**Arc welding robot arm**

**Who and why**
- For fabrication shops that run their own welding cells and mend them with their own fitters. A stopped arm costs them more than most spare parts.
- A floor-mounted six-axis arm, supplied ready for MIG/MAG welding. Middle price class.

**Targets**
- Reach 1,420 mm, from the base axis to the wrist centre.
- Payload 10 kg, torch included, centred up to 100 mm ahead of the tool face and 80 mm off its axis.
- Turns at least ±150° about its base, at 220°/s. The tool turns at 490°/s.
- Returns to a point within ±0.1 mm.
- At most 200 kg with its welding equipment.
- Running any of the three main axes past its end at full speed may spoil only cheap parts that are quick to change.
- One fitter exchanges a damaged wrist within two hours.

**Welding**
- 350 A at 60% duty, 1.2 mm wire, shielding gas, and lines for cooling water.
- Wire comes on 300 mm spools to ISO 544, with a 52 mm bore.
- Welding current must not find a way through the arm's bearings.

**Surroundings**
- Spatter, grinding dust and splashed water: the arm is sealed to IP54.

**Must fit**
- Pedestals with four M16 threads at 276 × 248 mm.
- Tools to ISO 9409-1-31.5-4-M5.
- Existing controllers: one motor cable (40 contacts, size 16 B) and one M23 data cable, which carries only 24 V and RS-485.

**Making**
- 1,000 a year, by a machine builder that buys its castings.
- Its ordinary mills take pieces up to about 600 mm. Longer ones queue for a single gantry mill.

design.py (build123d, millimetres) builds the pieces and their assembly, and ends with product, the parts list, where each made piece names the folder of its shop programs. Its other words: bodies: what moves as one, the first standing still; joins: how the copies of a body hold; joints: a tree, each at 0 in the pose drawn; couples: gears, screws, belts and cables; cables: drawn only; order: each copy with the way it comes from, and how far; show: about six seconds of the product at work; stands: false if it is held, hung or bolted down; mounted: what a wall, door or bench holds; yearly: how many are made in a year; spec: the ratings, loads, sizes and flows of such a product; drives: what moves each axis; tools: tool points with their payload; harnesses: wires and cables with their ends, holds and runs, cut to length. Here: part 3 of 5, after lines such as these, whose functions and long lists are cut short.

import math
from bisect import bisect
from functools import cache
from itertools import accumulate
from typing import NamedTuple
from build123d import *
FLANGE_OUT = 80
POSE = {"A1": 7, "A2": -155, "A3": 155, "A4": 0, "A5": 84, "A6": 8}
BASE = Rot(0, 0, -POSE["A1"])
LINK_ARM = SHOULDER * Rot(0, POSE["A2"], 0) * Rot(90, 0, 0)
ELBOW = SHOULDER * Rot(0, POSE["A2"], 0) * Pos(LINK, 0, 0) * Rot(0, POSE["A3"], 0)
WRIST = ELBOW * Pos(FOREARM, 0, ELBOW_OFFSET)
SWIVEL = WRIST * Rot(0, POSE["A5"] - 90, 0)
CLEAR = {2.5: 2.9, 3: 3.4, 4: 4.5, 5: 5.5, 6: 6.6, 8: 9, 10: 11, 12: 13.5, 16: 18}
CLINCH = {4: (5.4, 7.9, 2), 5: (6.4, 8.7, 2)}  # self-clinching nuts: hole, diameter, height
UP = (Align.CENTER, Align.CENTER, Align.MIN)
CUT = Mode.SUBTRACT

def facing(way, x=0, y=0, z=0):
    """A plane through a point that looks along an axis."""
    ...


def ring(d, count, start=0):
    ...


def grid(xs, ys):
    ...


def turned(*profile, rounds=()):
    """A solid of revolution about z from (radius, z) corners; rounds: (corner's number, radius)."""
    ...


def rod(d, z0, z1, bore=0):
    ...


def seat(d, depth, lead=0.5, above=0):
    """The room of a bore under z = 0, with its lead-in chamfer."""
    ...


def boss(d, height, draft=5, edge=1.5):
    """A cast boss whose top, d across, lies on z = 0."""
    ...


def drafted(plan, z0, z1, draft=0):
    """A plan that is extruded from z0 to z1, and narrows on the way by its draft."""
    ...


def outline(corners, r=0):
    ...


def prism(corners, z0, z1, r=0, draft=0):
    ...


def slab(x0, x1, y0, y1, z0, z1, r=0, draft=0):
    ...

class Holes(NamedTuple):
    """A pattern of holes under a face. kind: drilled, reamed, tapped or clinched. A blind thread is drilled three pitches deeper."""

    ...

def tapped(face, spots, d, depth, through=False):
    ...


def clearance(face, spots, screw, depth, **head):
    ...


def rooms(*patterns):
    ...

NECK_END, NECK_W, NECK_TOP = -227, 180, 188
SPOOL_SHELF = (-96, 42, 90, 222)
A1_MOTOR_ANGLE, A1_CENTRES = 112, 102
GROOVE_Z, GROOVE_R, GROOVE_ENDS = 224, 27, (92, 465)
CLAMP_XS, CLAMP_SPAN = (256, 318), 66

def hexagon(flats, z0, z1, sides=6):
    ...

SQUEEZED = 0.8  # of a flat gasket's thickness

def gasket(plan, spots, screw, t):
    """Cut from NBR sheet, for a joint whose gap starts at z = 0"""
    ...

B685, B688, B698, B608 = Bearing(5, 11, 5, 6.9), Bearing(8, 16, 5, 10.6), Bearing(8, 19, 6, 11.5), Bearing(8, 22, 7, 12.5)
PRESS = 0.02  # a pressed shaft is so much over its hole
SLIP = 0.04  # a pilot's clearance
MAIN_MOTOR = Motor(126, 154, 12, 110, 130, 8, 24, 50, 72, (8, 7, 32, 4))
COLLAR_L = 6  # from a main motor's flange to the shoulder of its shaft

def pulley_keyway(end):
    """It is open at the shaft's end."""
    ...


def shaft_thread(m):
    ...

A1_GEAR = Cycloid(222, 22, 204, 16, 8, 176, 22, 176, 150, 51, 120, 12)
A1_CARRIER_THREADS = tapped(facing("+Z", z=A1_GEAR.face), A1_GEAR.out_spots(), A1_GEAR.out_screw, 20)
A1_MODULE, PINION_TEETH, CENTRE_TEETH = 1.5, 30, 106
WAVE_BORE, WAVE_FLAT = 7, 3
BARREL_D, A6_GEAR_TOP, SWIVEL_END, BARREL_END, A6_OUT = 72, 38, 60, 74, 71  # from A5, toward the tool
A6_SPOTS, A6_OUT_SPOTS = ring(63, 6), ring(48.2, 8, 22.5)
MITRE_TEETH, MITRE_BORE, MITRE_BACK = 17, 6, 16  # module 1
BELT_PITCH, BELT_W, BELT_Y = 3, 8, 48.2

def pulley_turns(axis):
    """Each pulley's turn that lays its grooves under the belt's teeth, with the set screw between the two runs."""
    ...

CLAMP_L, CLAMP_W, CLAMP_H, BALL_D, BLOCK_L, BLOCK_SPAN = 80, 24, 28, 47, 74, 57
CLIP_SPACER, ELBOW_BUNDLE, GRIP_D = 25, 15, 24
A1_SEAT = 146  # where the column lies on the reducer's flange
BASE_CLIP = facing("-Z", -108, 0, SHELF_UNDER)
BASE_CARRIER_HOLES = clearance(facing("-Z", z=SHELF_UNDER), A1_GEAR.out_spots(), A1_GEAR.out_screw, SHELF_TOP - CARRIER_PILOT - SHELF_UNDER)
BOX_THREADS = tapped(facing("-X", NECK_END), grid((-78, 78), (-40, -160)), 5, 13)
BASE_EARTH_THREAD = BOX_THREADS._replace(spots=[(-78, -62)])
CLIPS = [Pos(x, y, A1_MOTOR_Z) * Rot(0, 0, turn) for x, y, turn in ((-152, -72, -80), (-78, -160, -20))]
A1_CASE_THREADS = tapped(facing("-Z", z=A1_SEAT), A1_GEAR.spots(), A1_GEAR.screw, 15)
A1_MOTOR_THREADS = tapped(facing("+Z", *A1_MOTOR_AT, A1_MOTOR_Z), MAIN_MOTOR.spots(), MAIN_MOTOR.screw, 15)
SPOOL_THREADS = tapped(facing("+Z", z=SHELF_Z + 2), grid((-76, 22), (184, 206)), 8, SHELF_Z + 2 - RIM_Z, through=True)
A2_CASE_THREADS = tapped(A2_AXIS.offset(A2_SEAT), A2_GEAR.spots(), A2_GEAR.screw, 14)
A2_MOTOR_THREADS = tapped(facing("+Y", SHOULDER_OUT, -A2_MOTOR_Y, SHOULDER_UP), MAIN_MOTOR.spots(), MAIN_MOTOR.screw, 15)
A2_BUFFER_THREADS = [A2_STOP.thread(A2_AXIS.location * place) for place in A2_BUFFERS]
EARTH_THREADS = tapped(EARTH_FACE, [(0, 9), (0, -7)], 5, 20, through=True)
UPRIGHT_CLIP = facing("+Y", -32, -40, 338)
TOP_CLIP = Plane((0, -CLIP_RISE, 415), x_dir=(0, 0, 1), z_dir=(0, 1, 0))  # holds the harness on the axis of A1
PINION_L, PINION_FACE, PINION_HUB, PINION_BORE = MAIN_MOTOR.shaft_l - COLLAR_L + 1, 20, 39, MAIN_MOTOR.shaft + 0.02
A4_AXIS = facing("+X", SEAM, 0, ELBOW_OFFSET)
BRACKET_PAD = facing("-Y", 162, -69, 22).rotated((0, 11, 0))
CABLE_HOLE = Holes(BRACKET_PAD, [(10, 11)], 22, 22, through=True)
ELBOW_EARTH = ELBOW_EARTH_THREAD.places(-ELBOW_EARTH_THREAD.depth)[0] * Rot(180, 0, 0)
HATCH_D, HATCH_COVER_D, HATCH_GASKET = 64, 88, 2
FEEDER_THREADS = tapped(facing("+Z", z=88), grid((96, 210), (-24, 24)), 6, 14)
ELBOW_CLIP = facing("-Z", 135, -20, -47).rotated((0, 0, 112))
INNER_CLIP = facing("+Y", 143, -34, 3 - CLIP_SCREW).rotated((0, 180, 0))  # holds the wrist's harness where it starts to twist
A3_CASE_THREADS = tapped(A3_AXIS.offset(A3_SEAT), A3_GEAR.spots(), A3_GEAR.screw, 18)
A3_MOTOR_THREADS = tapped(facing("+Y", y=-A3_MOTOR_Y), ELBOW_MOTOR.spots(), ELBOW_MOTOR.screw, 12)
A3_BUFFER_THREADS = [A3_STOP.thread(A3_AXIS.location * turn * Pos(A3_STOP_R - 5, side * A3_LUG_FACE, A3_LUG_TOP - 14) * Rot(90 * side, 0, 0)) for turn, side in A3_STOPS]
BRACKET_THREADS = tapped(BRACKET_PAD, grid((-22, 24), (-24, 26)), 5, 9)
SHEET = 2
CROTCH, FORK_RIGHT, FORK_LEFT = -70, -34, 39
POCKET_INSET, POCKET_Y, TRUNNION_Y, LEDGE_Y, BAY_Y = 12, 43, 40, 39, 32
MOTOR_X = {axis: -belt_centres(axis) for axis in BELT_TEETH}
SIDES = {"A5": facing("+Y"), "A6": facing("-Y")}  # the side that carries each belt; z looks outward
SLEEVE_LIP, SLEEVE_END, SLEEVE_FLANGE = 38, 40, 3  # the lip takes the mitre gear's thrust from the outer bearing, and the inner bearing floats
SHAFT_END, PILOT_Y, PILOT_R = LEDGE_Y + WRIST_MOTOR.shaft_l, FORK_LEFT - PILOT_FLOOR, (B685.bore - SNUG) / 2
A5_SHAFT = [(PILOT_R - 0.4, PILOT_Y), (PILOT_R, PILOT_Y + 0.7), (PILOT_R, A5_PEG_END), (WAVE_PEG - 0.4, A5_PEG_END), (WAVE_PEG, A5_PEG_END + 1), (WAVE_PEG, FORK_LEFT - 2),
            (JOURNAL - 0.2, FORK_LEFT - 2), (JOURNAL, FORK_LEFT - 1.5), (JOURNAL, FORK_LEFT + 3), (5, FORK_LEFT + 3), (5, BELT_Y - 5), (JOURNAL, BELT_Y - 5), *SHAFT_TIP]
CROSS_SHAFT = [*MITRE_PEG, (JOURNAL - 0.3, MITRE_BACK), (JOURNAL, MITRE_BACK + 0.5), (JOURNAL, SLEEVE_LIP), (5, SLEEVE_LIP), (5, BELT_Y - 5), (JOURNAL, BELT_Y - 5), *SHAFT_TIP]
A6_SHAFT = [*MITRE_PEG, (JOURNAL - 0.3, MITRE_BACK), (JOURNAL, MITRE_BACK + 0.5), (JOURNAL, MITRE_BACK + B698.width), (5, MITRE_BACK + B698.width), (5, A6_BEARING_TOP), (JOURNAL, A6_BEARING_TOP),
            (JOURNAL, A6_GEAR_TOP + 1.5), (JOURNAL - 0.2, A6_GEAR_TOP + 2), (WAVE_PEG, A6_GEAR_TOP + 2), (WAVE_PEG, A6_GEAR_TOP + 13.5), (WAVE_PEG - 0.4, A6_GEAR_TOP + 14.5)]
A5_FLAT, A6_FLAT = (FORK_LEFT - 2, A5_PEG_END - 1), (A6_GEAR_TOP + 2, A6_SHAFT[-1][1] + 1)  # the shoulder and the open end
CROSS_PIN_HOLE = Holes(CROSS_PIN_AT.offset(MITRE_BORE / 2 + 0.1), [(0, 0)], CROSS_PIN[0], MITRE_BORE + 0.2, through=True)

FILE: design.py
def shaft(profile, *cuts):
    with BuildPart() as pin:
        add(turned((0, profile[0][1]), *profile, (0, profile[-1][1])))
        add(list(cuts), mode=CUT)
    return pin.part


def make_a5_input_shaft():
    return shaft(A5_SHAFT, slab(WAVE_FLAT, 6, -5, 5, *A5_FLAT), pulley_keyway(SHAFT_END))


def make_a6_cross_shaft():
    return shaft(CROSS_SHAFT, pulley_keyway(SHAFT_END), *rooms(CROSS_PIN_HOLE))


def make_a6_input_shaft():
    return shaft(A6_SHAFT, slab(WAVE_FLAT, 6, -5, 5, *A6_FLAT), *rooms(CROSS_PIN_HOLE))


# Tool flange to ISO 9409-1-31.5-4-M5, with three more threads; z runs from A5 toward the tool
TOOL_CIRCLE, TOOL_REGISTER, TOOL_BORE, FLANGE_COLLAR = 31.5, 40, 20, A6_OUT + 4
REGISTER_R = (TOOL_REGISTER - 0.02) / 2  # the middle of h8
FLANGE_OUTSIDE = [(27.8, A6_OUT), (27.8, FLANGE_COLLAR), (REGISTER_R, FLANGE_COLLAR), (REGISTER_R, FLANGE_OUT - 0.4), (TOOL_REGISTER / 2 - 0.4, FLANGE_OUT)]
FLANGE_INSIDE = [(TOOL_BORE / 2 + 0.5, FLANGE_OUT), (TOOL_BORE / 2, FLANGE_OUT - 0.5), (TOOL_BORE / 2, A6_OUT)]
TOOL_THREADS = tapped(facing("+Z", z=FLANGE_OUT), ring(TOOL_CIRCLE, 8)[1:], 5, FLANGE_OUT - A6_OUT, through=True)
TOOL_PIN_HOLE = Holes(facing("+Z", z=FLANGE_OUT), ring(TOOL_CIRCLE, 1), 5, 5, "reamed")
FLANGE_HOLES = clearance(facing("+Z", z=FLANGE_COLLAR), A6_OUT_SPOTS, 3, FLANGE_COLLAR - A6_OUT, countersink=6.72)
A6_GAUGE = Holes(FLANGE_HOLES.face, [(0, -28)], 3, 1.5, through=True)  # in flange and reducer


def make_tool_flange():
    with BuildPart() as flange:
        add(turned(*FLANGE_OUTSIDE, *FLANGE_INSIDE))
        add(rooms(TOOL_THREADS, TOOL_PIN_HOLE, FLANGE_HOLES, A6_GAUGE), mode=CUT)
    return flange.part


# ---------------------------------------------------------------- Sheet metal
def bent(plane, corners, t, start, end):
    """Sheet, t thick about a middle line of corners in a plane, with inside radii of t; it runs from start to end along the plane's normal."""
    points = [Vector(corner) for corner in corners]
    ways = [(b - a).normalized() for a, b in zip(points, points[1:])]
    lefts = [Vector(-way.Y, way.X) for way in (ways[0], *ways, ways[-1])]
    with BuildPart() as sheet:
        with BuildSketch(plane.offset(start)):
            with BuildLine():
                sides = []
                for side in (1, -1):
                    skin = [p + (a + b) * (side * t / 2 / (1 + a.dot(b))) for p, a, b in zip(points, lefts, lefts[1:])]
                    FilletPolyline(*skin, radius=[t if side * a.cross(b).Z > 0 else 2 * t for a, b in zip(ways, ways[1:])])
                    sides.append(skin)
                for k in (0, -1):
                    Line(sides[0][k], sides[1][k])
            make_face()
        extrude(amount=end - start)
    return sheet.part


def clinched(face, spots, d, t=SHEET):
    """Holes for self-clinching nuts, which stand behind the sheet."""
    return Holes(face, spots, d, t, "clinched", True)


# ---------------------------------------------------------------- Connection box: its back lies on z = 0, and y is up
BOX_W, BOX_H, BOX_DEPTH, BOX_Z, BOX_CORNER, BOX_WALL, BOX_DRAFT = 186, 190, 86, 100, 12, 5, 1.5
BOX = BASE * Plane((NECK_END, 0, BOX_Z), x_dir=(0, -1, 0), z_dir=(-1, 0, 0)).location
BOX_TAPER = BOX_DEPTH * math.tan(math.radians(BOX_DRAFT))
LID_DEPTH, LID_WALL, LID_EDGE, LID_GRIP, LID_GASKET = 21, 4, 8, 8, 1.5
LID = BOX * Pos(0, 0, BOX_DEPTH + SQUEEZED * LID_GASKET)
LID_SPOTS = grid(*((BOX_CORNER - size / 2, size / 2 - BOX_CORNER) for size in (BOX_W, BOX_H)))
LID_THREADS = tapped(facing("+Z", z=BOX_DEPTH), LID_SPOTS, 5, 14)
LID_HOLES = clearance(facing("+Z", z=LID_GRIP), LID_SPOTS, 5, LID_GRIP, counterbore=(10, LID_DEPTH))
POD, POD_DEPTH, POD_ROOF = (80, 158, -60, 76), 68, 51  # the pod on the near side, which carries the motor socket
MOTOR_SOCKET = facing("+Z", 123, 8, 58).rotated((0, 0, 90))  # sunk into the pod's rear
SOCKET_RECESS, SOCKET_WINDOW = (116, 46, 5), (86, 35, 5)
MOTOR_SOCKET_THREADS = tapped(MOTOR_SOCKET, grid((-51.5, 51.5), (-16, 16)), 4, MOTOR_SOCKET.origin.Z - POD_ROOF, through=True)  # size 16 B
DATA_SOCKET, DATA_RECESS, DATA_WALL = facing("-X", -90.5, 50, 54), (34, 34, 5), 6.5  # on the far side
DATA_HOLE = Holes(DATA_SOCKET, [(0, 0)], 21, DATA_WALL, through=True)
DATA_SOCKET_THREADS = tapped(DATA_SOCKET, ring(32, 4, 45), 3, DATA_WALL, through=True)
GLAND_D, GLAND_STUD, GLAND_BORE, GLAND_SEAL, GLAND = 32, 15, 25, (28, 10, 30, 17), facing("+Z", 0, -59, BOX_WALL)
GLAND_HOLE = Holes(GLAND, [(0, 0)], GLAND_D + 0.2, BOX_WALL, through=True)
BOX_HOLES = clearance(facing("+Z", z=BOX_WALL), [(-x, -y - BOX_Z) for x, y in BOX_THREADS.spots + BASE_EARTH_THREAD.spots], 5, BOX_WALL)
BOARD_T, BOARD_Z = 1.6, 14
CONVERTER, CONVERTER_AT, CONVERTER_SPOTS = (164, 92), (0, 18), grid((-65, 0, 65), (-41, 41))
RESOLVER_PLUGS = grid(range(-55, 56, 22), (-24,))
MEMORY, MEMORY_AT, MEMORY_SPOTS = (50, 20), (-30, 76), grid((-20.5, 20.5), (0,))
BOARD_THREADS = tapped(facing("+Z", z=BOARD_Z), [(at[0] + x, at[1] + y) for at, spots in ((CONVERTER_AT, CONVERTER_SPOTS), (MEMORY_AT, MEMORY_SPOTS)) for x, y in spots], 3, 8)


def recess(size, z0, z1):
    long, wide, r = size
    return slab(-long / 2, long / 2, -wide / 2, wide / 2, z0, z1, r=r)


def box_plan(inset=0):
    x, y = BOX_W / 2 - inset, BOX_H / 2 - inset
    return outline([(-x, -y), (x, -y), (x, y), (-x, y)], BOX_CORNER - inset)


def box_opening(inset=0):
    """The inside, which leaves a post in each corner for the lid's screws"""
    (x, y), (u, v) = ((BOX_W / 2 - inset - wall, BOX_H / 2 - inset - wall) for wall in (BOX_WALL, BOX_CORNER + 5))
    quarter = [(x, v), (u, v), (u, y)]
    half = quarter + [(-a, b) for a, b in quarter[::-1]]
    return outline(half + [(-a, -b) for a, b in half], 5)


@cache
def box_body():
    with BuildPart() as box:
        add(drafted(box_plan(), 0, BOX_DEPTH, BOX_DRAFT))
        pod = slab(*POD, 0, POD_DEPTH, r=10, draft=BOX_DRAFT)
        add(pod.fillet(6, pod.edges().group_by(Axis.Z)[-1]))
        fillet([edge for edge in box.edges(Select.NEW) if edge.center().Z > 1], 4)
    return box.part


@cache
def box_room():
    with BuildPart() as room:
        loft([Pos(0, 0, BOX_WALL) * box_opening(), Pos(0, 0, BOX_WALL + BOX_DEPTH) * box_opening(BOX_TAPER)], ruled=True)
        add(slab(POD[0] - 10, POD[1] - BOX_WALL, POD[2] + BOX_WALL, POD[3] - BOX_WALL, BOX_WALL, POD_ROOF, r=5, draft=BOX_DRAFT))
        add([place * boss(8, BOARD_Z - BOX_WALL, edge=0) for place in BOARD_THREADS.places()], mode=CUT)
        add(DATA_SOCKET * recess([size + 4 for size in DATA_RECESS], -DATA_WALL, 0), mode=CUT)
    return room.part


@cache
def make_connection_box():
    with BuildPart() as box:
        add(box_body())
        add(box_room(), mode=CUT)
        add([MOTOR_SOCKET * recess(SOCKET_RECESS, 0, 20), MOTOR_SOCKET * recess(SOCKET_WINDOW, -10, 0), DATA_SOCKET * recess(DATA_RECESS, 0, 5)], mode=CUT)
        add(rooms(GLAND_HOLE, BOX_HOLES, DATA_HOLE, BOARD_THREADS, LID_THREADS, MOTOR_SOCKET_THREADS, DATA_SOCKET_THREADS), mode=CUT)
    return box.part


def lid_skin(stock=0):
    with BuildPart() as lid:
        add(drafted(box_plan(BOX_TAPER * (1 - stock / BOX_DEPTH)), -stock, LID_DEPTH, BOX_DRAFT))
        fillet(lid.edges().group_by(Axis.Z)[-1], LID_EDGE)
    return lid.part


def lid_hollow():
    with BuildPart() as hollow:
        loft([Pos(0, 0, -2) * box_opening(BOX_TAPER), Pos(0, 0, LID_DEPTH - LID_WALL) * box_opening(BOX_TAPER + 1)], ruled=True)
        fillet(hollow.edges().group_by(Axis.Z)[-1], 3)
    return hollow.part


@cache
def make_box_lid():
    with BuildPart() as lid:
        add(lid_skin())
        add([lid_hollow(), *rooms(LID_HOLES)], mode=CUT)
    return lid.part


def make_lid_gasket():
    return gasket(box_plan(BOX_TAPER + 0.5) - box_opening(BOX_TAPER), LID_SPOTS, 5, LID_GASKET)


def make_cable_gland():
    """M32 x 1.5. Its bore passes the resolver plugs"""
    with BuildPart() as gland:
        add([rod(GLAND_D, -GLAND_STUD, 20), rod(36, 0, 1), hexagon(36, 1, 8.4)])
        Hole(GLAND_BORE / 2)
        add(rod(*GLAND_SEAL[:3]), mode=CUT)
    return gland.part


def make_gland_cap():
    with BuildPart() as cap:
        add([hexagon(36, 12, 27), turned((0, 27), (17.5, 27), (14, 35), (0, 35))])
        add([rod(GLAND_BORE, 12, 35), rod(GLAND_D, 12, 22), rod(*GLAND_SEAL[:3])], mode=CUT)
    return cap.part


def board(size, spots):
    with BuildPart() as card:
        with BuildSketch():
            RectangleRounded(*size, 2)
            with Locations(*spots):
                Circle(1.6, mode=CUT)
        extrude(amount=BOARD_T)
    return card.part


def make_resolver_converter_board():
    return board(CONVERTER, CONVERTER_SPOTS)


def make_memory_board():
    return board(MEMORY, MEMORY_SPOTS)


SOCKET_BACK, SOCKET_PINS = -8, grid([6.5 * k - 29.25 for k in range(10)], [6.5 * k - 9.75 for k in range(4)])
SOCKET_EARTHS = {"PE1": (36, 0), "PE2": (-36, 0)}  # the insert's earth contacts, which make first and break last


def make_motor_socket():
    with BuildPart() as socket:
        add([recess((113, 43, 4), 0, 4), recess((93, 43, 6), 0, 27), recess((78, 34, 3), SOCKET_BACK, 0)])
        add([facing("+Y", x, 0, 17) * rod(7, -27, 27) for x in (-26, 26)])  # locking pegs
        add(recess((85, 36, 3), 17, 27), mode=CUT)
        with Locations(*SOCKET_PINS):
            add(rod(2.6, 10, 17), mode=CUT)
        with Locations(*SOCKET_EARTHS.values()):
            add(slab(-0.6, 0.6, -4, 4, 17, 24))
        add(rooms(clearance(facing("+Z", z=4), MOTOR_SOCKET_THREADS.spots, 4, 4)), mode=CUT)
    return socket.part


def make_data_socket():
    with BuildPart() as socket:
        add([slab(-15, 15, -15, 15, 0, 3, r=3), rod(23, 0, 21), rod(20, SOCKET_BACK, 0)])
        add([rod(19, 9, 21), *rooms(clearance(facing("+Z", z=3), DATA_SOCKET_THREADS.spots, 3, 3))], mode=CUT)
    return socket.part


# ---------------------------------------------------------------- Conduit bracket on the elbow housing
BRACKET_T, BRACKET_TOP, BRACKET_HALF = 3, 44, 32
BRACKET_PLATE = [(-BRACKET_HALF, 8), (-42, 40), (28, 66), (BRACKET_HALF, 55), (BRACKET_HALF, 8)]  # the oblique top, which follows the clamp
ELBOW_CLAMP = facing("+Y", -2, BRACKET_TOP - BRACKET_T - CLAMP_H, 41).location * Rot(0, 0, 70)
BRACKET_CLAMP_HOLES = clearance(Plane(ELBOW_CLAMP * Pos(0, 0, CLAMP_H + BRACKET_T)), grid((0,), (-BLOCK_SPAN / 2, BLOCK_SPAN / 2)), 6, BRACKET_T)


def make_conduit_bracket():
    middle = BRACKET_TOP - BRACKET_T / 2
    with BuildPart() as bracket:
        add(bent(Plane.YZ, [(-38, BRACKET_T / 2), (middle, BRACKET_T / 2), (middle, BRACKET_PLATE[0][1])], BRACKET_T, -BRACKET_HALF, BRACKET_HALF))
        add(facing("-Y", y=BRACKET_TOP) * prism(BRACKET_PLATE, 0, BRACKET_T))
        fillet(bracket.edges().group_by(Axis.Y)[0].filter_by(Axis.Z) + bracket.edges().filter_by(Axis.Y).sort_by(Axis.Z)[-3:], 6)
        add(Pos(CABLE_HOLE.spots[0]) * rod(CABLE_HOLE.d + 1, 0, BRACKET_T), mode=CUT)
        add(rooms(BRACKET_CLAMP_HOLES, clearance(facing("+Z", z=BRACKET_T), BRACKET_THREADS.spots, 5, BRACKET_T)), mode=CUT)
    return bracket.part


def make_cable_bush(d, bundle=0):
    """Two barbed ribs hold it in its hole. With a bundle's diameter it is slit, and its inner end seals round the wires"""
    r = d / 2
    ribs = [corner for z in (-15, -9) for corner in ((r, z - 2), (r + (0.6 if bundle else 0.3), z), (r, z))]
    seal = [(r - 1.2, -6), (bundle / 2, -14), (bundle / 2, -20)] if bundle else [(r - 1.2, -20)]
    return turned((r - 1.2, 1.5), *seal, (r - 0.4, -20), *ribs, (r, 0), (r + 2.5, 0), (r + 2.5, 1.5), rounds=[(0, 1.4)])


# ---------------------------------------------------------------- Wire feeder, in the elbow's frame
FEEDER_REAR, FEEDER_FRONT, FEEDER_NEAR, FEEDER_FAR = -36, 294, -90, 80
FEEDER_FLOOR, FEEDER_TOP, FEEDER_EAVE, ROOF_SEAM = 124, 345, 36, 17
SKIN, SKIN_HOLE, LIP = 1.2, CLINCH[4][0], 22
WIRE_Y, WIRE_Z = 30, 208
FRONT, REAR = facing("+X", FEEDER_FRONT), Plane((FEEDER_REAR, 0, 0), x_dir=(0, -1, 0), z_dir=(-1, 0, 0))
WATER_SPOTS = {"blue": (-51, 144), "red": (-11, 144)}
REAR_SPOTS = {"wire": (-WIRE_Y, WIRE_Z), "gas": (40, 276), **{name: (-y, z) for name, (y, z) in WATER_SPOTS.items()}}
BULKHEAD, BULKHEAD_L = 12, 14  # the M12 x 1 necks of the fittings in the end walls
POWER_SPOT, POWER_NECK = (-WIRE_Y, 276), 24
CONTROL_SPOT, CONTROL_NECK = (40, WIRE_Z), 20
BOND_HOLE = clearance(REAR, [(-WIRE_Y, 160)], 8, SHEET)  # the stud for the case's own earth lead
LOUVRE, LOUVRE_SPOTS = (64, 12, 5), grid((44, 133, 222), (159, 180, 273, 294))
MOUNT, MOUNT_T, SPACER_L = (23, 248, -76, 66), 16, 20
FEED_FOOT_SPOTS, FEED_FOOT = [(146, 52), (234, 52), (234, 2)], 8
MOUNT_THREADS = [tapped(facing("+Z", z=FEEDER_FLOOR), spots, 6, MOUNT_T, through=True) for spots in (FEED_FOOT_SPOTS, [(38, -62), (38, 52), (234, -62)])]
MOUNT_HOLES = clearance(facing("+Z", z=FEEDER_FLOOR - 9), FEEDER_THREADS.spots, 6, MOUNT_T - 9, counterbore=(13, 9))
FOOT_THREADS = clinched(facing("-Z", z=FEEDER_FLOOR), grid((-16, 274), (-60, 50)), 5)
WALL_THREADS = clinched(facing("-Y", 0, FEEDER_NEAR + SKIN, FEEDER_FLOOR + 12), grid((21, 237), (0,)), 4)

ROOF_THREADS = clinched(facing("+Z", z=FEEDER_TOP - SKIN), grid((FEEDER_REAR + 13, FEEDER_FRONT - 13), (-36, 4)), 4)
# The side panel is a door on two friction hinges, with a wing latch
TORQUE_HINGE_L = 40  # length along the pin
TORQUE_HINGE_W = 40  # width, open flat
TORQUE_HINGE_T = 5  # leaf thickness
TORQUE_HINGE_K = 11  # barrel diameter
TORQUE_HINGE_PIN = 5  # pin diameter
TORQUE_HINGE_HAND = 1  # 1 left: the fixed leaf at the left, seen from the front with the longer barrel at the bottom; -1 right
TORQUE_HINGE_SPLIT = 24.8  # length of the fixed leaf's barrel
TORQUE_HINGE_PX = 25  # screw pitch across the pin
TORQUE_HINGE_PY = 25  # screw pitch along the pin
TORQUE_HINGE_HOLE = 4.3  # screw hole
TORQUE_HINGE_SINK = 8.6  # countersink diameter
DOOR_HINGES = [Pos(x, ROOF_SEAM, FEEDER_TOP) * Rot(0, 0, 90) for x in (12, 246)]
HINGE_THREADS = [clinched(facing("+Z", z=FEEDER_TOP), [(h.position.X + k * TORQUE_HINGE_PY / 2, ROOF_SEAM + side * TORQUE_HINGE_PX / 2) for h in DOOR_HINGES for k in (-1, 1)], 4, SKIN) for side in (-1, 1)]
LATCH, LATCH_D, LATCH_FLATS, LATCH_L = facing("+Y", 100, FEEDER_FAR, 174), 19, 16, 10
MOUNT_EDGE_THREADS = tapped(facing("-Y", 0, MOUNT[2], FEEDER_FLOOR - MOUNT_T / 2), grid((31, 100, 171, 240), (0,)), 4, 7.5)
EURO = facing("+X", FEEDER_FRONT, WIRE_Y, WIRE_Z)
EURO_THREADS = clinched(EURO, grid((-22, 22), (-24, 24)), 4)
CASE_EARTH_THREAD = clinched(FRONT, [(-76, 138)], 4)
COUPLING_PLATE, COUPLING_PLATE_T = (-65, 26, 131, 174), 4
FRONT_THREADS = tapped(FRONT.offset(-SHEET), [(-31, 162), (2, 166), (18, 140)], 4, COUPLING_PLATE_T, through=True)


@cache
def make_feeder_tray():
    x0, x1, y0, y1 = FEEDER_REAR + SHEET / 2, FEEDER_FRONT - SHEET / 2, FEEDER_NEAR + SKIN, FEEDER_FAR - SKIN
    z0, z1, eave, slope = FEEDER_FLOOR + SHEET / 2, FEEDER_TOP - SKIN - SHEET / 2, FEEDER_TOP - FEEDER_EAVE - 1, FEEDER_EAVE - 6
    a, b = y0 + 0.3, y1 - 0.3
    gable = [(a, FEEDER_FLOOR), (b, FEEDER_FLOOR), (b, eave), (b - slope, eave + slope), (b - slope - 6, eave + slope), (b - slope - 6, FEEDER_TOP),
             (a + slope + 6, FEEDER_TOP), (a + slope + 6, eave + slope), (a + slope, eave + slope), (a, eave)]
    with BuildPart() as tray:
        add(bent(Plane.XZ, [(x0 + LIP, z1), (x0, z1), (x0, z0), (x1, z0), (x1, z1), (x1 - LIP, z1)], SHEET, -y1, -y0))
        add(facing("+X") * prism(gable, FEEDER_REAR, FEEDER_FRONT), mode=Mode.INTERSECT)
        add([slab(x0 + 8, x1 - 8, y - 6, y + 6, FEEDER_FLOOR, z0 + SHEET) for y in (y0, y1)], mode=CUT)  # reliefs for the side lips
        add(bent(Plane.YZ, [(y0 + SHEET / 2, z0 + LIP), (y0 + SHEET / 2, z0), (y1 - SHEET / 2, z0), (y1 - SHEET / 2, z0 + LIP)], SHEET, x0 + 10.5, x1 - 10.5))
        add([wall * Pos(spot) * rod(BULKHEAD + 0.4, -SHEET, 0) for wall, spots in ((FRONT, WATER_SPOTS), (REAR, REAR_SPOTS)) for spot in spots.values()], mode=CUT)
        add([EURO * rod(36.5, -SHEET, 0), *(REAR * Pos(spot) * rod(neck + 0.4, -SHEET, 0) for spot, neck in ((POWER_SPOT, POWER_NECK), (CONTROL_SPOT, CONTROL_NECK)))], mode=CUT)
        add([Pos(spot) * rod(CLEAR[6], 0, z0 + SHEET) for threads in MOUNT_THREADS for spot in threads.spots], mode=CUT)
        add(rooms(FOOT_THREADS, EURO_THREADS, CASE_EARTH_THREAD, BOND_HOLE, clearance(FRONT, FRONT_THREADS.spots, 4, SHEET), WALL_THREADS, ROOF_THREADS), mode=CUT)
    return tray.part


def make_tray_rail():
    """Welded under the tray. Screwed to the mount's edge, it lines the feeder up with the arm."""
    with BuildPart() as rail:
        add(slab(*MOUNT[:2], 1 - MOUNT_T / 2, MOUNT_T / 2, 0, SHEET))
        fillet(rail.edges().filter_by(Axis.Z).group_by(Axis.Y)[0], 3)
        with Locations(*MOUNT_EDGE_THREADS.spots):
            Hole(CLEAR[4] / 2)
    return rail.part


def make_coupling_plate():
    """Backs the front wall where the water hoses are pushed on and pulled off"""
    with BuildPart() as plate:
        with Locations(FRONT_THREADS.face):
            add(slab(*COUPLING_PLATE, -COUPLING_PLATE_T, 0, r=5))
            add([Pos(spot) * rod(BULKHEAD + 0.4, -COUPLING_PLATE_T, 0) for spot in WATER_SPOTS.values()], mode=CUT)
        add(rooms(FRONT_THREADS), mode=CUT)
    return plate.part


def feeder_side(k):
    """One wall with its half of the roof: 0 is the near, 1 the far one."""
    y, inward = ((FEEDER_NEAR, 1), (FEEDER_FAR, -1))[k]
    wall, roof = y + inward * SKIN / 2, FEEDER_TOP - SKIN / 2
    with BuildPart() as side:
        add(bent(Plane.YZ, [(wall, FEEDER_FLOOR), (wall, FEEDER_TOP - FEEDER_EAVE), (y + inward * FEEDER_EAVE, roof), (ROOF_SEAM - inward * 0.3, roof)], SKIN, FEEDER_REAR, FEEDER_FRONT))
        add(rooms(HINGE_THREADS[k]), mode=CUT)
    return side.part


def louvre_hood():
    long, wide, high = LOUVRE
    with BuildPart() as hood:  # its ends slope at 45 degrees
        add(facing("+X") * prism([(-wide / 2, 0), (wide / 2, 0), (-wide / 2, high)], -long / 2, long / 2))
        add(facing("-Y") * prism([(-long / 2, 0), (long / 2, 0), (0, long / 2)], -wide, wide), mode=Mode.INTERSECT)
    return hood.part


@cache
def make_feeder_cover():
    wall, hood = facing("-Y", y=FEEDER_NEAR), louvre_hood()
    with BuildPart() as cover:
        add(feeder_side(0))
        add(rooms(*[Holes(threads.face.offset(SKIN), threads.spots, SKIN_HOLE, SKIN, through=True) for threads in (WALL_THREADS, ROOF_THREADS)]), mode=CUT)
        add([wall * Pos(spot) * hood for spot in LOUVRE_SPOTS])
        add([wall * Pos(*spot, -SKIN) * hood for spot in LOUVRE_SPOTS], mode=CUT)
    return cover.part


@cache
def make_feeder_side_panel():
    x, y, eave = FEEDER_FRONT + 2.5 * SKIN, FEEDER_FAR - SKIN / 2, FEEDER_TOP - FEEDER_EAVE - 4
    flange = [(61, FEEDER_FLOOR), (FEEDER_FAR, FEEDER_FLOOR), (FEEDER_FAR, eave), (FEEDER_FAR - 4, eave), (FEEDER_FAR - 4, eave + 8), (FEEDER_FAR - FEEDER_EAVE, FEEDER_TOP),
              (ROOF_SEAM, FEEDER_TOP), (ROOF_SEAM, 241), (61, 241)]
    with BuildPart() as panel:
        add(bent(Plane.XY, [(x - 20, y), (x, y), (x, ROOF_SEAM)], SKIN, FEEDER_FLOOR, FEEDER_TOP))
        add(FRONT * prism(flange, -30, 10), mode=Mode.INTERSECT)
        add(feeder_side(1))
        add(LATCH * latch_neck(0.2), mode=CUT)
    return panel.part


def torque_hinge_helper(side, low, high):
    """A leaf whose barrel reaches from low to high along the pin."""
    inner = TORQUE_HINGE_K / 2 + 0.3
    with BuildPart() as leaf:
        with Locations((side * (TORQUE_HINGE_W / 2 + inner) / 2, 0, TORQUE_HINGE_T / 2)):
            Box(TORQUE_HINGE_W / 2 - inner, TORQUE_HINGE_L, TORQUE_HINGE_T)
        fillet(leaf.edges().filter_by(Axis.Z).sort_by(lambda e: side * e.center().X)[-2:], 3)
        chamfer(leaf.faces().sort_by(Axis.Z)[-1].edges().sort_by(lambda e: side * e.center().X)[1:], 0.6)
        with Locations((side * (inner + 0.1) / 2, (low + high) / 2, TORQUE_HINGE_T / 2)):
            Box(inner + 0.1, high - low, TORQUE_HINGE_T)
        with Locations(Location((0, (low + high) / 2, TORQUE_HINGE_K / 2), (90, 0, 0))):
            Cylinder(TORQUE_HINGE_K / 2, high - low)
            Cylinder(TORQUE_HINGE_PIN / 2 + 0.02, high - low, mode=Mode.SUBTRACT)
        with Locations((side * TORQUE_HINGE_PX / 2, -TORQUE_HINGE_PY / 2, TORQUE_HINGE_T), (side * TORQUE_HINGE_PX / 2, TORQUE_HINGE_PY / 2, TORQUE_HINGE_T)):
            CounterSinkHole(TORQUE_HINGE_HOLE / 2, TORQUE_HINGE_SINK / 2, counter_sink_angle=90)
    return leaf.part


def make_torque_hinge_fixed_leaf():
    return torque_hinge_helper(-TORQUE_HINGE_HAND, -TORQUE_HINGE_L / 2, TORQUE_HINGE_SPLIT - TORQUE_HINGE_L / 2)


def make_torque_hinge_moving_leaf():
    return torque_hinge_helper(TORQUE_HINGE_HAND, TORQUE_HINGE_SPLIT - TORQUE_HINGE_L / 2 + 0.2, TORQUE_HINGE_L / 2)


def make_torque_hinge_pin():
    with BuildPart() as pin:
        with Locations(Location((0, 0, TORQUE_HINGE_K / 2), (90, 0, 0))):
            Cylinder(TORQUE_HINGE_PIN / 2, TORQUE_HINGE_L - 1)  # held in the fixed leaf; the moving one rubs on it
    return pin.part


def latch_neck(play=0):
    return rod(LATCH_D + play, -LATCH_L, 0) & slab(-(LATCH_FLATS + play) / 2, (LATCH_FLATS + play) / 2, -LATCH_D, LATCH_D, -LATCH_L, 0)


def make_latch_housing():
    with BuildPart() as housing:
        add([latch_neck(), turned((0, 0), (12.5, 0), (11, 4), (0, 4))])
        Hole(4.05)
    return housing.part


def make_latch_wing():
    with BuildPart() as wing:
        add([slab(-2.5, 2.5, -2.5, 2.5, -LATCH_L - 2.1, 0), rod(8, -LATCH_L - 0.1, 5), rod(20, 4.1, 8), slab(-3, 3, -18, 18, 7, 22, r=2.5)])
        add(rooms(LATCH_THREAD), mode=CUT)
    return wing.part


LATCH_THREAD = tapped(facing("-Z", z=-LATCH_L - 2.1), [(0, 0)], 3, 9)


def make_latch_tongue():
    """Cranked, to lie behind the tray's lip."""
    root, tip = -LATCH_L - 1.1, -SKIN - SHEET - 1.05
    with BuildPart() as tongue:
        add(bent(Plane.YZ, [(-8, root), (16, root), (23, tip), (37, tip)], 2, -8, 8))
        add(slab(-2.52, 2.52, -2.52, 2.52, root - 2, root + 2), mode=CUT)
    return tongue.part


def make_feeder_mount():
    """Insulates the feeder from the arm."""
    with BuildPart() as mount:
        add(slab(*MOUNT, FEEDER_FLOOR - MOUNT_T, FEEDER_FLOOR, r=6))
        add(rooms(MOUNT_HOLES, *MOUNT_THREADS, MOUNT_EDGE_THREADS), mode=CUT)
    return mount.part


def make_rubber_foot():
    return turned((0, -8), (2.5, -8), (2.5, 0), (12, 0), (10.5, 28), (0, 28), rounds=[(4, 2)])


# The feed unit is live with the wire, and stands on a plate and in bushes that insulate it from the case
INSULATOR, INSULATOR_T, FOOT_BUSH = (128, 252, -16, 70), 3, (9, 18, 2)  # the bush: neck, collar, collar's thickness
GUIDE_TUBE_D, GUIDE_TUBE_END = 5, 146
ROLL_D, ROLL_X, FEED_MOTOR_END = 30, 190, 50
ROLL, PRESSURE_ROLL = (facing("+Y", ROLL_X, WIRE_Y, WIRE_Z + side * ROLL_D / 2) for side in (-1, 1))
FEED_MOTOR_AXIS, ENCODER_END = facing("+X", 0, -19, 222), 234
INSULATOR_HOLES = clearance(facing("+Z", z=FEEDER_FLOOR + SHEET + INSULATOR_T), FEED_FOOT_SPOTS, 8, INSULATOR_T)


def make_insulating_plate():
    with BuildPart() as plate:
        add(INSULATOR_HOLES.face * slab(*INSULATOR, -INSULATOR_T, 0, r=6))
        add(rooms(INSULATOR_HOLES), mode=CUT)
    return plate.part


def make_foot_bush():
    neck, collar, high = FOOT_BUSH
    return turned((3.1, 0.5 - FEED_FOOT - INSULATOR_T), (neck / 2 - 0.05, 0.5 - FEED_FOOT - INSULATOR_T), (neck / 2 - 0.05, 0), (collar / 2, 0), (collar / 2, high), (3.1, high))


def make_feed_unit():
    floor = INSULATOR_HOLES.face.origin.Z
    with BuildPart() as unit:
        add([slab(136, 244, -8, 62, floor, floor + FEED_FOOT, r=6), slab(137, 243, 12, 22, floor + 1, 252)])
        add([slab(x, x + 30, 20, 40, WIRE_Z - 10, WIRE_Z + 10) for x in (136, 214)])  # wire guides
        add([slab(150, 238, 20, 39, 240, 250), Pos(228, WIRE_Y) * rod(14, 246, 266)])  # the pressure lever and its knob
        add([PRESSURE_ROLL * rod(10, -10, 7), PRESSURE_ROLL * rod(15, 6.1, 9)])  # the pressure roll's axle
        add([ROLL * slab(-38, 30, -46, 30, -66, -16, r=14), FEED_MOTOR_AXIS * rod(58, FEED_MOTOR_END, 155), FEED_MOTOR_AXIS * rod(30, ROLL_X, ENCODER_END)])  # worm gear, motor and encoder
        add([facing("+X", 0, WIRE_Y, WIRE_Z) * (rod(2, 130, 250) + rod(GUIDE_TUBE_D + 0.1, 130, GUIDE_TUBE_END)), ROLL * rod(10.1, -50, 0)], mode=CUT)
        add(rooms(clearance(facing("+Z", z=floor + FEED_FOOT), FEED_FOOT_SPOTS, 8, FEED_FOOT)), mode=CUT)
    return unit.part


def make_feed_roll():
    r = ROLL_D / 2
    return turned((0, -49.9), (5, -49.9), (5, -7.9), (r, -7.9), (r, -0.6), (r - 0.9, 0), (r, 0.6), (r, 6), (8, 6), (8, 12), (0, 12))


def make_pressure_roll():
    return rod(ROLL_D, -7.9, 6, 10.1)


def bulkhead(outside, bore=0, neck=BULKHEAD):
    """A fitting whose neck passes a wall under z = 0."""
    return turned((bore / 2, -BULKHEAD_L), (neck / 2, -BULKHEAD_L), (neck / 2, 0), *outside, (bore / 2, outside[-1][1]))


def make_water_coupling():
    with BuildPart() as coupling:
        add([bulkhead([(8, 0), (8, 27), (9.5, 27), (9.5, 31), (8.5, 32)], 6), hexagon(20, 0, 6) - rod(6, 0, 6)])
    return coupling.part


def make_coupling_sleeve():
    return turned((8, 8), (10.5, 8), (10.5, 12), (9.8, 13), (9.8, 21), (10.5, 22), (10.5, 27), (8, 27))


INLET_L = 26


def make_wire_inlet():
    with BuildPart() as inlet:
        add(bulkhead([(10, 0), (10, INLET_L - 2), (9, INLET_L)], GUIDE_TUBE_D - 2 * PRESS))
        add(facing("-Z", z=-BULKHEAD_L) * seat(GUIDE_TUBE_D - 2 * PRESS, 4, lead=2), mode=CUT)
    return inlet.part


def make_power_socket():
    return bulkhead([(19, 0), (19, 18), (16, 22), (6.5, 22), (6.5, -4)], neck=POWER_NECK)


def make_control_socket():
    """M23"""
    return bulkhead([(13.5, 0), (13.5, 4), (11.5, 4), (11.5, 24), (10, 24), (10, 8)], neck=CONTROL_NECK)


VALVE_L = 44


def make_gas_valve():
    """Its inlet passes the wall from inside"""
    with BuildPart() as valve:
        add([bulkhead([(5, 0), (5, VALVE_L)]), slab(-11, 11, -11, 11, 0, 32), slab(-14, 14, -42, -11, 3, 31)])
        add(rod(4, -BULKHEAD_L, VALVE_L), mode=CUT)
    return valve.part


EURO_FLANGE, EURO_THREAD, EURO_BACK, PLUG_END, PLUG_GRIP = 4, 33, -30, 186, 12
HOSE_D, RIB_D, RIB_ROOT, RIB_PITCH, RIB_CREST = 30, 38, 33, 6, 2


def make_euro_socket():
    with BuildPart() as socket:
        add([slab(-29, 29, -31, 31, 0, EURO_FLANGE, r=7), rod(36, -6, 8), rod(EURO_THREAD, 8, 22), rod(26, EURO_BACK, 0), rod(6, -49, 0)])
        add([rod(2, -49, 22), *rooms(clearance(facing("+Z", z=EURO_FLANGE), EURO_THREADS.spots, 4, EURO_FLANGE))], mode=CUT)
    return socket.part


def make_torch_plug():
    """The Euro plug: union nut, ribbed handle and the collar that grips the hose."""
    with BuildPart() as plug:
        add(hexagon(46, 8, 34, sides=8))
        add(turned((0, 34), (22, 34), (22, 40), (17, 40), (17, 44), (20, 44), (20, 54), (18, 54), (18, 166), (22, 166), (22, PLUG_END - 2), (21, PLUG_END), (0, PLUG_END)))
        add([rod(40, z, z + 3) for z in (88, 124, 160)])
        with PolarLocations(0, 8):
            add(slab(17, 19.8, -1.3, 1.3, 54, 166))
        add([rod(EURO_THREAD, 8, 23), rod(RIB_D, PLUG_END - PLUG_GRIP, PLUG_END)], mode=CUT)
    return plug.part


# ---------------------------------------------------------------- Spool holder behind the column
SPOOL_T, SPOOL_Y, SPOOL_AT, DISC_D = 5, 250, (-29, 440), 282
SPOOL = Plane((SPOOL_AT[0], SPOOL_Y, SPOOL_AT[1]), x_dir=(-1, 0, 0), z_dir=(0, 1, 0))  # z looks away from the arm
DISC_BOLT_SPOTS = grid((-22, 38), (-70,))
DISC_THREADS = clinched(facing("-Z"), grid((47,), (-26, -46)), 4)
GUIDE_X, GUIDE_Z, GUIDE_Y = -225, (475, 511), 296
GUIDE = facing("-X", GUIDE_X, GUIDE_Y, sum(GUIDE_Z) / 2)


@cache
def make_spool_bracket():
    x0, x1, foot, y = SPOOL_SHELF[0], SPOOL_SHELF[1], SPOOL_THREADS.face.origin.Z, SPOOL_Y - SPOOL_T / 2
    with BuildPart() as bracket:
        add(bent(Plane.YZ, [(172, foot + SPOOL_T / 2), (y, foot + SPOOL_T / 2), (y, GUIDE_Z[1])], SPOOL_T, x0, x1))
        add(bent(Plane.XY, [(x0, y), (GUIDE_X + SPOOL_T / 2, y), (GUIDE_X + SPOOL_T / 2, GUIDE_Y + 18)], SPOOL_T, *GUIDE_Z))  # the arm that holds the wire liner
        add(GUIDE * rod(BULKHEAD + 0.4, -SPOOL_T, 0), mode=CUT)
        add(rooms(clearance(SPOOL_THREADS.face.offset(SPOOL_T), SPOOL_THREADS.spots, 8, SPOOL_T), clearance(SPOOL, [(0, 0), *DISC_BOLT_SPOTS], 8, SPOOL_T),
                  clearance(SPOOL, [(x, -y) for x, y in DISC_THREADS.spots], 4, SPOOL_T)._replace(d=5)), mode=CUT)
    return bracket.part


def make_spool_disc():
    with BuildPart() as disc:
        Cylinder(DISC_D / 2, SHEET, align=UP)
        with Locations((0, 0), *DISC_BOLT_SPOTS):
            Hole(CLEAR[8] / 2)
        add(rooms(DISC_THREADS), mode=CUT)
    return disc.part


HUB_THREAD = tapped(facing("-Z", z=SHEET), [(0, 0)], 8, 22)
SPINDLE_D, HUB_RUN = 20, (6, 100)


def make_spool_spindle():
    """Its head holds the sprung friction brake, which stops the spool when the feed stops"""
    with BuildPart() as spindle:
        add([rod(32, SHEET, HUB_RUN[0]), rod(SPINDLE_D, *HUB_RUN), rod(36, HUB_RUN[1], HUB_RUN[1] + 24)])
        add(rooms(HUB_THREAD), mode=CUT)
    return spindle.part


def make_spool_hub():
    """Takes the 52 bore of a wire spool to ISO 544"""
    bore, (start, end) = SPINDLE_D / 2 + 0.1, HUB_RUN
    return turned((bore, start), (38, start), (38, 14), (25.5, 14), (25.5, 118), (34, 118), (34, 130), (30, 134), (20, 134), (20, end), (bore, end))


# ---------------------------------------------------------------- Torch: z runs from A5 toward the work, y to the right of the arm
TOOL = SWIVEL * Rot(180, 0, 0)
FLANGE = TOOL * Rot(0, 0, POSE["A6"])
HOLDER_TOP, HOLDER_END, HOLDER_FLATS = 120, 156, 56
SPIGOT_D, SPIGOT_END, ADAPTER_D, ADAPTER_GRIP = 20, 143, 46, 22
NECK_D, WIRE_WAY, NECK_START, NOZZLE_TOP, TIP_TOP, TORCH_END = 15, 4, 145, 390, 442, 470
# The torch is straight from hose to tip. It leans, so that its tip lies on the axis of A6 and its hose passes beside the wrist
TORCH_LEAN = 10
LEANING = Pos(0, 0, TORCH_END) * Rot(-TORCH_LEAN, 0, 0) * Pos(0, 0, -TORCH_END)
HEAD_D, HEAD_TOP, HEAD_END, SHANK_D, SHANK_TOP, SHANK_END, TORCH_COLLAR_D = 22, 106, 160, 30, 125, 168, 42
TORCH_SEAT = Plane(LEANING * facing("-Z", z=SHANK_TOP).location)
CLAMP_EYE_D, CLAMP_EYE_Y, CLAMP_EARS, CLAMP_SLIT, SEAT_STEP = 42, -58, (22, -90), (2, -69), 24  # ears and slit: width, end
KEY_PIN, KEY_PIN_Z, KEY_PLATE = (6, 20), 113, (26, 106, 154, 5)  # width, top, foot, thickness
ADAPTER_REGISTER = 2 * REGISTER_R + SLIP  # the middle of H8
ADAPTER_OUTSIDE = [(33.5, FLANGE_OUT - 3), (34, FLANGE_OUT - 2.5), (34, 85), (33, 86), (ADAPTER_D / 2, 86), (ADAPTER_D / 2, HOLDER_TOP), ((SPIGOT_D - SLIP) / 2, HOLDER_TOP),
                   ((SPIGOT_D - SLIP) / 2, SPIGOT_END - 1), (SPIGOT_D / 2 - 1, SPIGOT_END)]
ADAPTER_HOLES = clearance(facing("+Z", z=FLANGE_OUT + ADAPTER_GRIP), ring(TOOL_CIRCLE, 4, 45), 5, ADAPTER_GRIP, counterbore=(10, HOLDER_TOP - FLANGE_OUT - ADAPTER_GRIP))
ADAPTER_PIN_HOLE = Holes(facing("-Z", z=FLANGE_OUT), TOOL_PIN_HOLE.spots, 5.1, 6)
KEY_PIN_HOLE = Holes(facing("+Y", 0, ADAPTER_D / 2, KEY_PIN_Z), [(0, 0)], KEY_PIN[0] - 0.03, 10, "reamed")
KEY_PLATE_THREADS = tapped(facing("+Y", 0, HOLDER_FLATS / 2, 141), [(5.5, 5.5), (-5.5, -5.5)], 4, 11)
KEY_PLATE_PINS = Holes(KEY_PLATE_THREADS.face, [(x, -y) for x, y in KEY_PLATE_THREADS.spots], 3, 5.5)
SPIGOT_THREADS = [tapped(Plane(Rot(0, 0, turn) * facing("+X", HOLDER_FLATS / 2, 0, 137).location), [(0, 0)], 6, (HOLDER_FLATS - SPIGOT_D) / 2 + 1, through=True) for turn in (45, 135)]
# One screw draws the holder up to the adapter's shoulder
HOLDER_STEP = SPIGOT_END + 1
HOLDER_THREAD = tapped(facing("+Z", z=SPIGOT_END), [(0, 0)], 8, 19)
HOLDER_HOLE = clearance(facing("+Z", z=HOLDER_END), [(0, 0)], 8, HOLDER_END - HOLDER_STEP)
EAR_T, PINCH_SPOTS = (CLAMP_EARS[0] - CLAMP_SLIT[0]) / 2, [(-84, 145)]
PINCH_HOLE = clearance(facing("+X", CLAMP_EARS[0] / 2), PINCH_SPOTS, 6, EAR_T)
PINCH_THREAD = tapped(facing("+X", -CLAMP_SLIT[0] / 2), PINCH_SPOTS, 6, EAR_T, through=True)


def make_torch_adapter():
    with BuildPart() as adapter:
        add(turned((0, FLANGE_OUT - 3), *ADAPTER_OUTSIDE, (0, SPIGOT_END)))
        add(facing("-Z", z=FLANGE_OUT - 3) * seat(ADAPTER_REGISTER, 3), mode=CUT)  # ISO 9409-1-31.5-4-M5
        add(rooms(ADAPTER_HOLES, ADAPTER_PIN_HOLE, KEY_PIN_HOLE, HOLDER_THREAD), mode=CUT)
    return adapter.part


def holder_plan():
    """An octagon. Behind it stand the eye that clamps the torch, and its two ears"""
    half, side, eye, ear = HOLDER_FLATS / 2, HOLDER_FLATS / 2 * math.tan(math.pi / 8), CLAMP_EYE_D / 2, CLAMP_EARS[0] / 2
    right = [(ear, CLAMP_EARS[1]), (ear, CLAMP_EYE_Y - 17), (eye, CLAMP_EYE_Y - 17 + eye - ear), (eye, eye - half - side), (half, -side), (half, side), (side, half)]
    with BuildSketch() as plan:
        add(outline(right + [(-x, y) for x, y in right[::-1]]))
        fillet([v for v in plan.vertices() if any(math.isclose(v.Y, right[k][1]) for k in (1, 3))], 8.5)
    return plan.sketch


def make_torch_holder():
    with BuildPart() as holder:
        add(drafted(holder_plan(), HOLDER_TOP, HOLDER_END))
        add(facing("-Z", z=HOLDER_TOP) * seat(SPIGOT_D, HOLDER_STEP - HOLDER_TOP), mode=CUT)
        with Locations(TORCH_SEAT):
            add([slab(-CLAMP_EYE_D, CLAMP_EYE_D, -SEAT_STEP, CLAMP_EYE_D, 0, 20), seat(SHANK_D, HOLDER_END - HOLDER_TOP)], mode=CUT)
        add(slab(-CLAMP_SLIT[0] / 2, CLAMP_SLIT[0] / 2, CLAMP_EARS[1], CLAMP_SLIT[1], HOLDER_TOP, HOLDER_END), mode=CUT)
        add(rooms(KEY_PLATE_THREADS, KEY_PLATE_PINS, HOLDER_HOLE, *SPIGOT_THREADS, PINCH_HOLE, PINCH_THREAD), mode=CUT)
    return holder.part


KEY_PLATE_HOLES = clearance(facing("+Z", z=KEY_PLATE[3]), KEY_PLATE_THREADS.spots, 4, KEY_PLATE[3], countersink=8.96)
KEY_PLATE_PIN_HOLES = KEY_PLATE_PINS._replace(face=KEY_PLATE_HOLES.face, depth=KEY_PLATE[3], through=True)


def make_key_plate():
    """Its fork clocks the holder on the adapter's pin."""
    wide, top, foot, thick = KEY_PLATE
    level = KEY_PLATE_THREADS.face.origin.Z
    with BuildPart() as plate:
        with BuildSketch():
            add(outline([(-wide / 2, level - foot), (wide / 2, level - foot), (wide / 2, level - top), (-wide / 2, level - top)], 2))
            with Locations((0, level - top)):
                SlotCenterToCenter(2 * (KEY_PIN_Z - top) + 2, KEY_PIN[0] + 0.2, rotation=90, mode=CUT)
        extrude(amount=thick)
        add(rooms(KEY_PLATE_HOLES, KEY_PLATE_PIN_HOLES), mode=CUT)
    return plate.part


TIP_THREAD = tapped(facing("+Z", z=TIP_TOP), [(0, 0)], 6, 9)


def make_torch_neck():
    r = NECK_D / 2
    with BuildPart() as neck:
        add(turned((WIRE_WAY / 2, NECK_START), (r, NECK_START), (r, 372), (9, 374), (9, NOZZLE_TOP - 2), (6, NOZZLE_TOP - 2), (6, NOZZLE_TOP + 17), (5, NOZZLE_TOP + 19), (5, TIP_TOP), (WIRE_WAY / 2, TIP_TOP)))
        add([facing("+X", z=TIP_TOP - 18) * rod(2.5, -6, 6), *rooms(TIP_THREAD)], mode=CUT)  # gas ways
        add([rod(20, z, z + 1.2, 16.6) for z in (377, 382)], mode=CUT)  # the rings of the nozzle's seat
    return neck.part


def make_nozzle_insulator():
    return turned((6, NOZZLE_TOP - 2), (9, NOZZLE_TOP - 2), (9, NOZZLE_TOP), (8, NOZZLE_TOP), (8, NOZZLE_TOP + 17), (6, NOZZLE_TOP + 17))


def make_gas_nozzle():
    return turned((8, NOZZLE_TOP), (9.5, NOZZLE_TOP), (9.5, TORCH_END - 22), (7.5, TORCH_END), (6.3, TORCH_END), (8.2, TORCH_END - 22), (8.2, NOZZLE_TOP + 18), (8, NOZZLE_TOP + 18))


def make_contact_tip():
    return turned((0.7, TIP_TOP - 7), (3, TIP_TOP - 7), (3, TIP_TOP), (4, TIP_TOP), (4, TORCH_END - 8), (2.2, TORCH_END - 1), (0.7, TORCH_END - 1))


def make_torch_head():
    """Brings wire, gas and current from the hose to the neck"""
    return turned((WIRE_WAY / 2, HEAD_TOP), (HEAD_D / 2, HEAD_TOP), (HEAD_D / 2, HEAD_END), (NECK_D / 2, HEAD_END), (NECK_D / 2, NECK_START), (WIRE_WAY / 2, NECK_START))


def make_torch_barrel():
    """Insulates the head from the holder. Its collar anchors the hose's jacket, and sets the torch's length"""
    bore = (HEAD_D + SLIP) / 2
    return turned((bore, HEAD_TOP), (TORCH_COLLAR_D / 2, HEAD_TOP), (TORCH_COLLAR_D / 2, SHANK_TOP), ((SHANK_D - SLIP) / 2, SHANK_TOP), ((SHANK_D - SLIP) / 2, HEAD_END),
                  (HEAD_D / 2, SHANK_END), (NECK_D / 2, SHANK_END), (NECK_D / 2, HEAD_END), (bore, HEAD_END), rounds=[(1, 1.5)])


EURO_SOCKET, TORCH_INLET = ELBOW * EURO.location, FLANGE * LEANING * Pos(0, 0, HEAD_TOP)
HOSE_WAY = [(114, 113, 754), (85, 122, 706), (-4, 64, 582), (-8, 132, 508), (50, 186, 520), (136, 208, 664), (249, 180, 705)]
JACKET_RIBS = 160


@cache
def hose_line():
    ends = Plane(EURO_SOCKET).offset(PLUG_END), Plane(TORCH_INLET)
    return Edge.make_spline([ends[0].origin, *HOSE_WAY, ends[1].origin], tangents=[face.z_dir for face in ends], scale=False)


def on_hose(length):
    if length <= 0:
        return Plane(EURO_SOCKET).offset(PLUG_END + length)
    return Plane(hose_line().position_at(length, PositionMode.LENGTH), z_dir=hose_line().tangent_at(length, PositionMode.LENGTH))


def make_hose_jacket():
    """The torch hose's corrugated jacket."""
    half, across, sections, bores = RIB_PITCH / 2, Vector(0, 1, 0), [], []
    profile = [(0, RIB_D), (RIB_CREST, RIB_D), (half, RIB_ROOT), (half + RIB_CREST, RIB_ROOT)]
    for length, d in [(RIB_PITCH * k + step - PLUG_GRIP, d) for k in range(JACKET_RIBS) for step, d in profile][:-2]:
        face = on_hose(length)
        across = face.z_dir.cross(across).cross(face.z_dir)
        face = Plane(face.origin, across, face.z_dir)
        sections.append(Face(Wire.make_circle(d / 2, face)))
        bores.append(Face(Wire.make_circle(HOSE_D / 2 + 0.5, face)))
    with BuildPart() as jacket:
        loft(sections, ruled=True, clean=False)
        loft([*bores[:-2:len(profile)], bores[-1]], ruled=True, clean=False, mode=CUT)
    return jacket.part


# ---------------------------------------------------------------- Where the units sit
A1_REDUCER = facing("-Z", z=A1_SEAT).location
A2_REDUCER, A3_REDUCER, A4_DRIVE = A2_CASE_THREADS.face.location, ELBOW * A3_CASE_THREADS.face.location, ELBOW * A4_AXIS.location
A5_REDUCER = facing("-Y", y=FORK_LEFT).location
A1_MOTOR = A1_MOTOR_THREADS.face.location
A1_ROTOR = A1_MOTOR * Rot(0, 0, A1_MOTOR_ANGLE + 180 + 180 / PINION_TEETH)
PINION = A1_ROTOR * Pos(0, 0, -COLLAR_L - PINION_L)
PINION_WASHER = (30, 3)
A2_MOTOR = A2_MOTOR_THREADS.face.location * Rot(0, 0, -90)
A3_MOTOR = ELBOW * A3_MOTOR_THREADS.face.location * Rot(0, 0, 180)
OVER = Rot(180, 0, 0)
SIDE = {axis: WRIST * side.location for axis, side in SIDES.items()}
A5_MOTOR, A6_MOTOR = (SIDE[axis] * Pos(MOTOR_X[axis], 0, LEDGE_Y) * OVER for axis in SIDES)
DRIVER = {axis: SIDE[axis] * Pos(MOTOR_X[axis], 0) * pulley_turns(axis)[0] for axis in SIDES}
DRIVEN = {axis: SIDE[axis] * pulley_turns(axis)[1] for axis in SIDES}
AT_BELT = Pos(0, 0, BELT_Y)
SLEEVE = SWIVEL * SIDES["A6"].location
A6_INPUT = TOOL * DRIVEN["A6"].inverse() * SLEEVE  # turned as far as the cross shaft, the other way
CROSS_BEARINGS = [SLEEVE * Pos(0, 0, z) for z in (MITRE_BACK, SLEEVE_LIP - B688.width)]
STOP_SEATS = {"A2": [stop.face.location for stop in A2_BUFFER_THREADS], "A3": [ELBOW * stop.face.location for stop in A3_BUFFER_THREADS]}
BRACKET = ELBOW * BRACKET_PAD.location
SMALL_CLIPS, FINE_CLIP = [UPRIGHT_CLIP.location, ELBOW * ELBOW_CLIP.location], ELBOW * INNER_CLIP.location
LINK_CLAMPS = [LINK_ARM * Pos(x, 0, GROOVE_Z) for x in CLAMP_XS]
CLAMP_BALLS = [LINK_CLAMPS[0], LINK_CLAMPS[1] * Rot(0, 4, 13)]
CONDUIT_ELBOW = BRACKET * ELBOW_CLAMP * Rot(-36, 0, 0)
ON_FRONT = {name: ELBOW * FRONT.location * Pos(spot) for name, spot in WATER_SPOTS.items()}
ON_REAR = {name: ELBOW * REAR.location * Pos(spot) for name, spot in REAR_SPOTS.items()}
BEHIND = Pos(0, 0, -SHEET) * OVER
VALVE = ON_REAR["gas"] * BEHIND
GUIDE_EYE, BOND_STUD = GUIDE.location, ELBOW * BOND_HOLE.places()[0]
POWER_SOCKET, CONTROL_SOCKET = (ELBOW * REAR.location * Pos(spot) for spot in (POWER_SPOT, CONTROL_SPOT))
NUT_PLACES = [*(place * BEHIND * Pos(0, 0, COUPLING_PLATE_T) for place in ON_FRONT.values()), *(place * BEHIND for name, place in ON_REAR.items() if name != "gas"), ON_REAR["gas"]]
CLINCHED = {"Spool disc": (SPOOL.location, [DISC_THREADS]), "Feeder tray": (ELBOW, [FOOT_THREADS, EURO_THREADS, CASE_EARTH_THREAD, WALL_THREADS, ROOF_THREADS]),
            "Feeder cover": (ELBOW, HINGE_THREADS[:1]), "Feeder side panel": (ELBOW, HINGE_THREADS[1:])}
CLINCH_NUTS = {d: [(sheet, frame * place * OVER) for sheet, (frame, patterns) in CLINCHED.items() for pattern in patterns if pattern.d == d for place in pattern.places(-pattern.depth)] for d in CLINCH}
EARTH_POINTS = [*EARTH_THREADS.places(), BASE * BASE_EARTH_THREAD.places(BOX_WALL)[0], ELBOW * ELBOW_EARTH]
CASE_EARTH = ELBOW * CASE_EARTH_THREAD.places(-SHEET - CLINCH[4][2])[0] * OVER
SPACED_CLIPS = [BASE * BASE_CLIP.offset(CLIP_SPACER).location, TOP_CLIP.location, CLIPS[1] * Pos(0, 0, CLIP_SPACER)]
SHELF_CLIPS = [CLIPS[0], SPACED_CLIPS[2]]
DOOR_LATCH, BOX_GLAND = ELBOW * LATCH.location, BOX * GLAND.location
PULLEYS = [wheel[axis] for wheel in (DRIVER, DRIVEN) for axis in SIDES]
ON_HATCH = Pos(0, 0, SQUEEZED * HATCH_GASKET)
WASHER = {4: (9, 0, 0.8, 4.3), 6: (12, 0, 1.6, 6.4), 8: (16, 0, 1.6, 8.4)}
M8_NUT = (8, 13, 6.8)


# ---------------------------------------------------------------- Screws
class Screws(NamedTuple):
    standard: str
    d: int
    length: int
    places: list


def into(frame, threads, grip, length, standard="ISO4762"):
    """Screws that hold a thickness of grip on one or several patterns of threads."""
    patterns = [threads] if isinstance(threads, Holes) else threads
    return Screws(standard, patterns[0].d, length, [frame * place for pattern in patterns for place in pattern.places(grip)])


COLUMN, BUTTON, SUNK, GRUB = Pos(), "ISO7380", "ISO10642", "ISO4026"

SCREWS = {
    "A1 case screw": into(COLUMN, A1_CASE_THREADS, A1_GEAR.flange, 35),
    "A1 carrier screw": into(BASE * A1_REDUCER, A1_CARRIER_THREADS, BASE_CARRIER_HOLES.depth, 35),
    "A1 motor screw": into(COLUMN, A1_MOTOR_THREADS, MAIN_MOTOR.flange, 25),
    "A1 pinion screw": into(A1_ROTOR, shaft_thread(MAIN_MOTOR), 1 + PINION_WASHER[1], 20, BUTTON),  # its low head clears the cast floor of the pinion's room
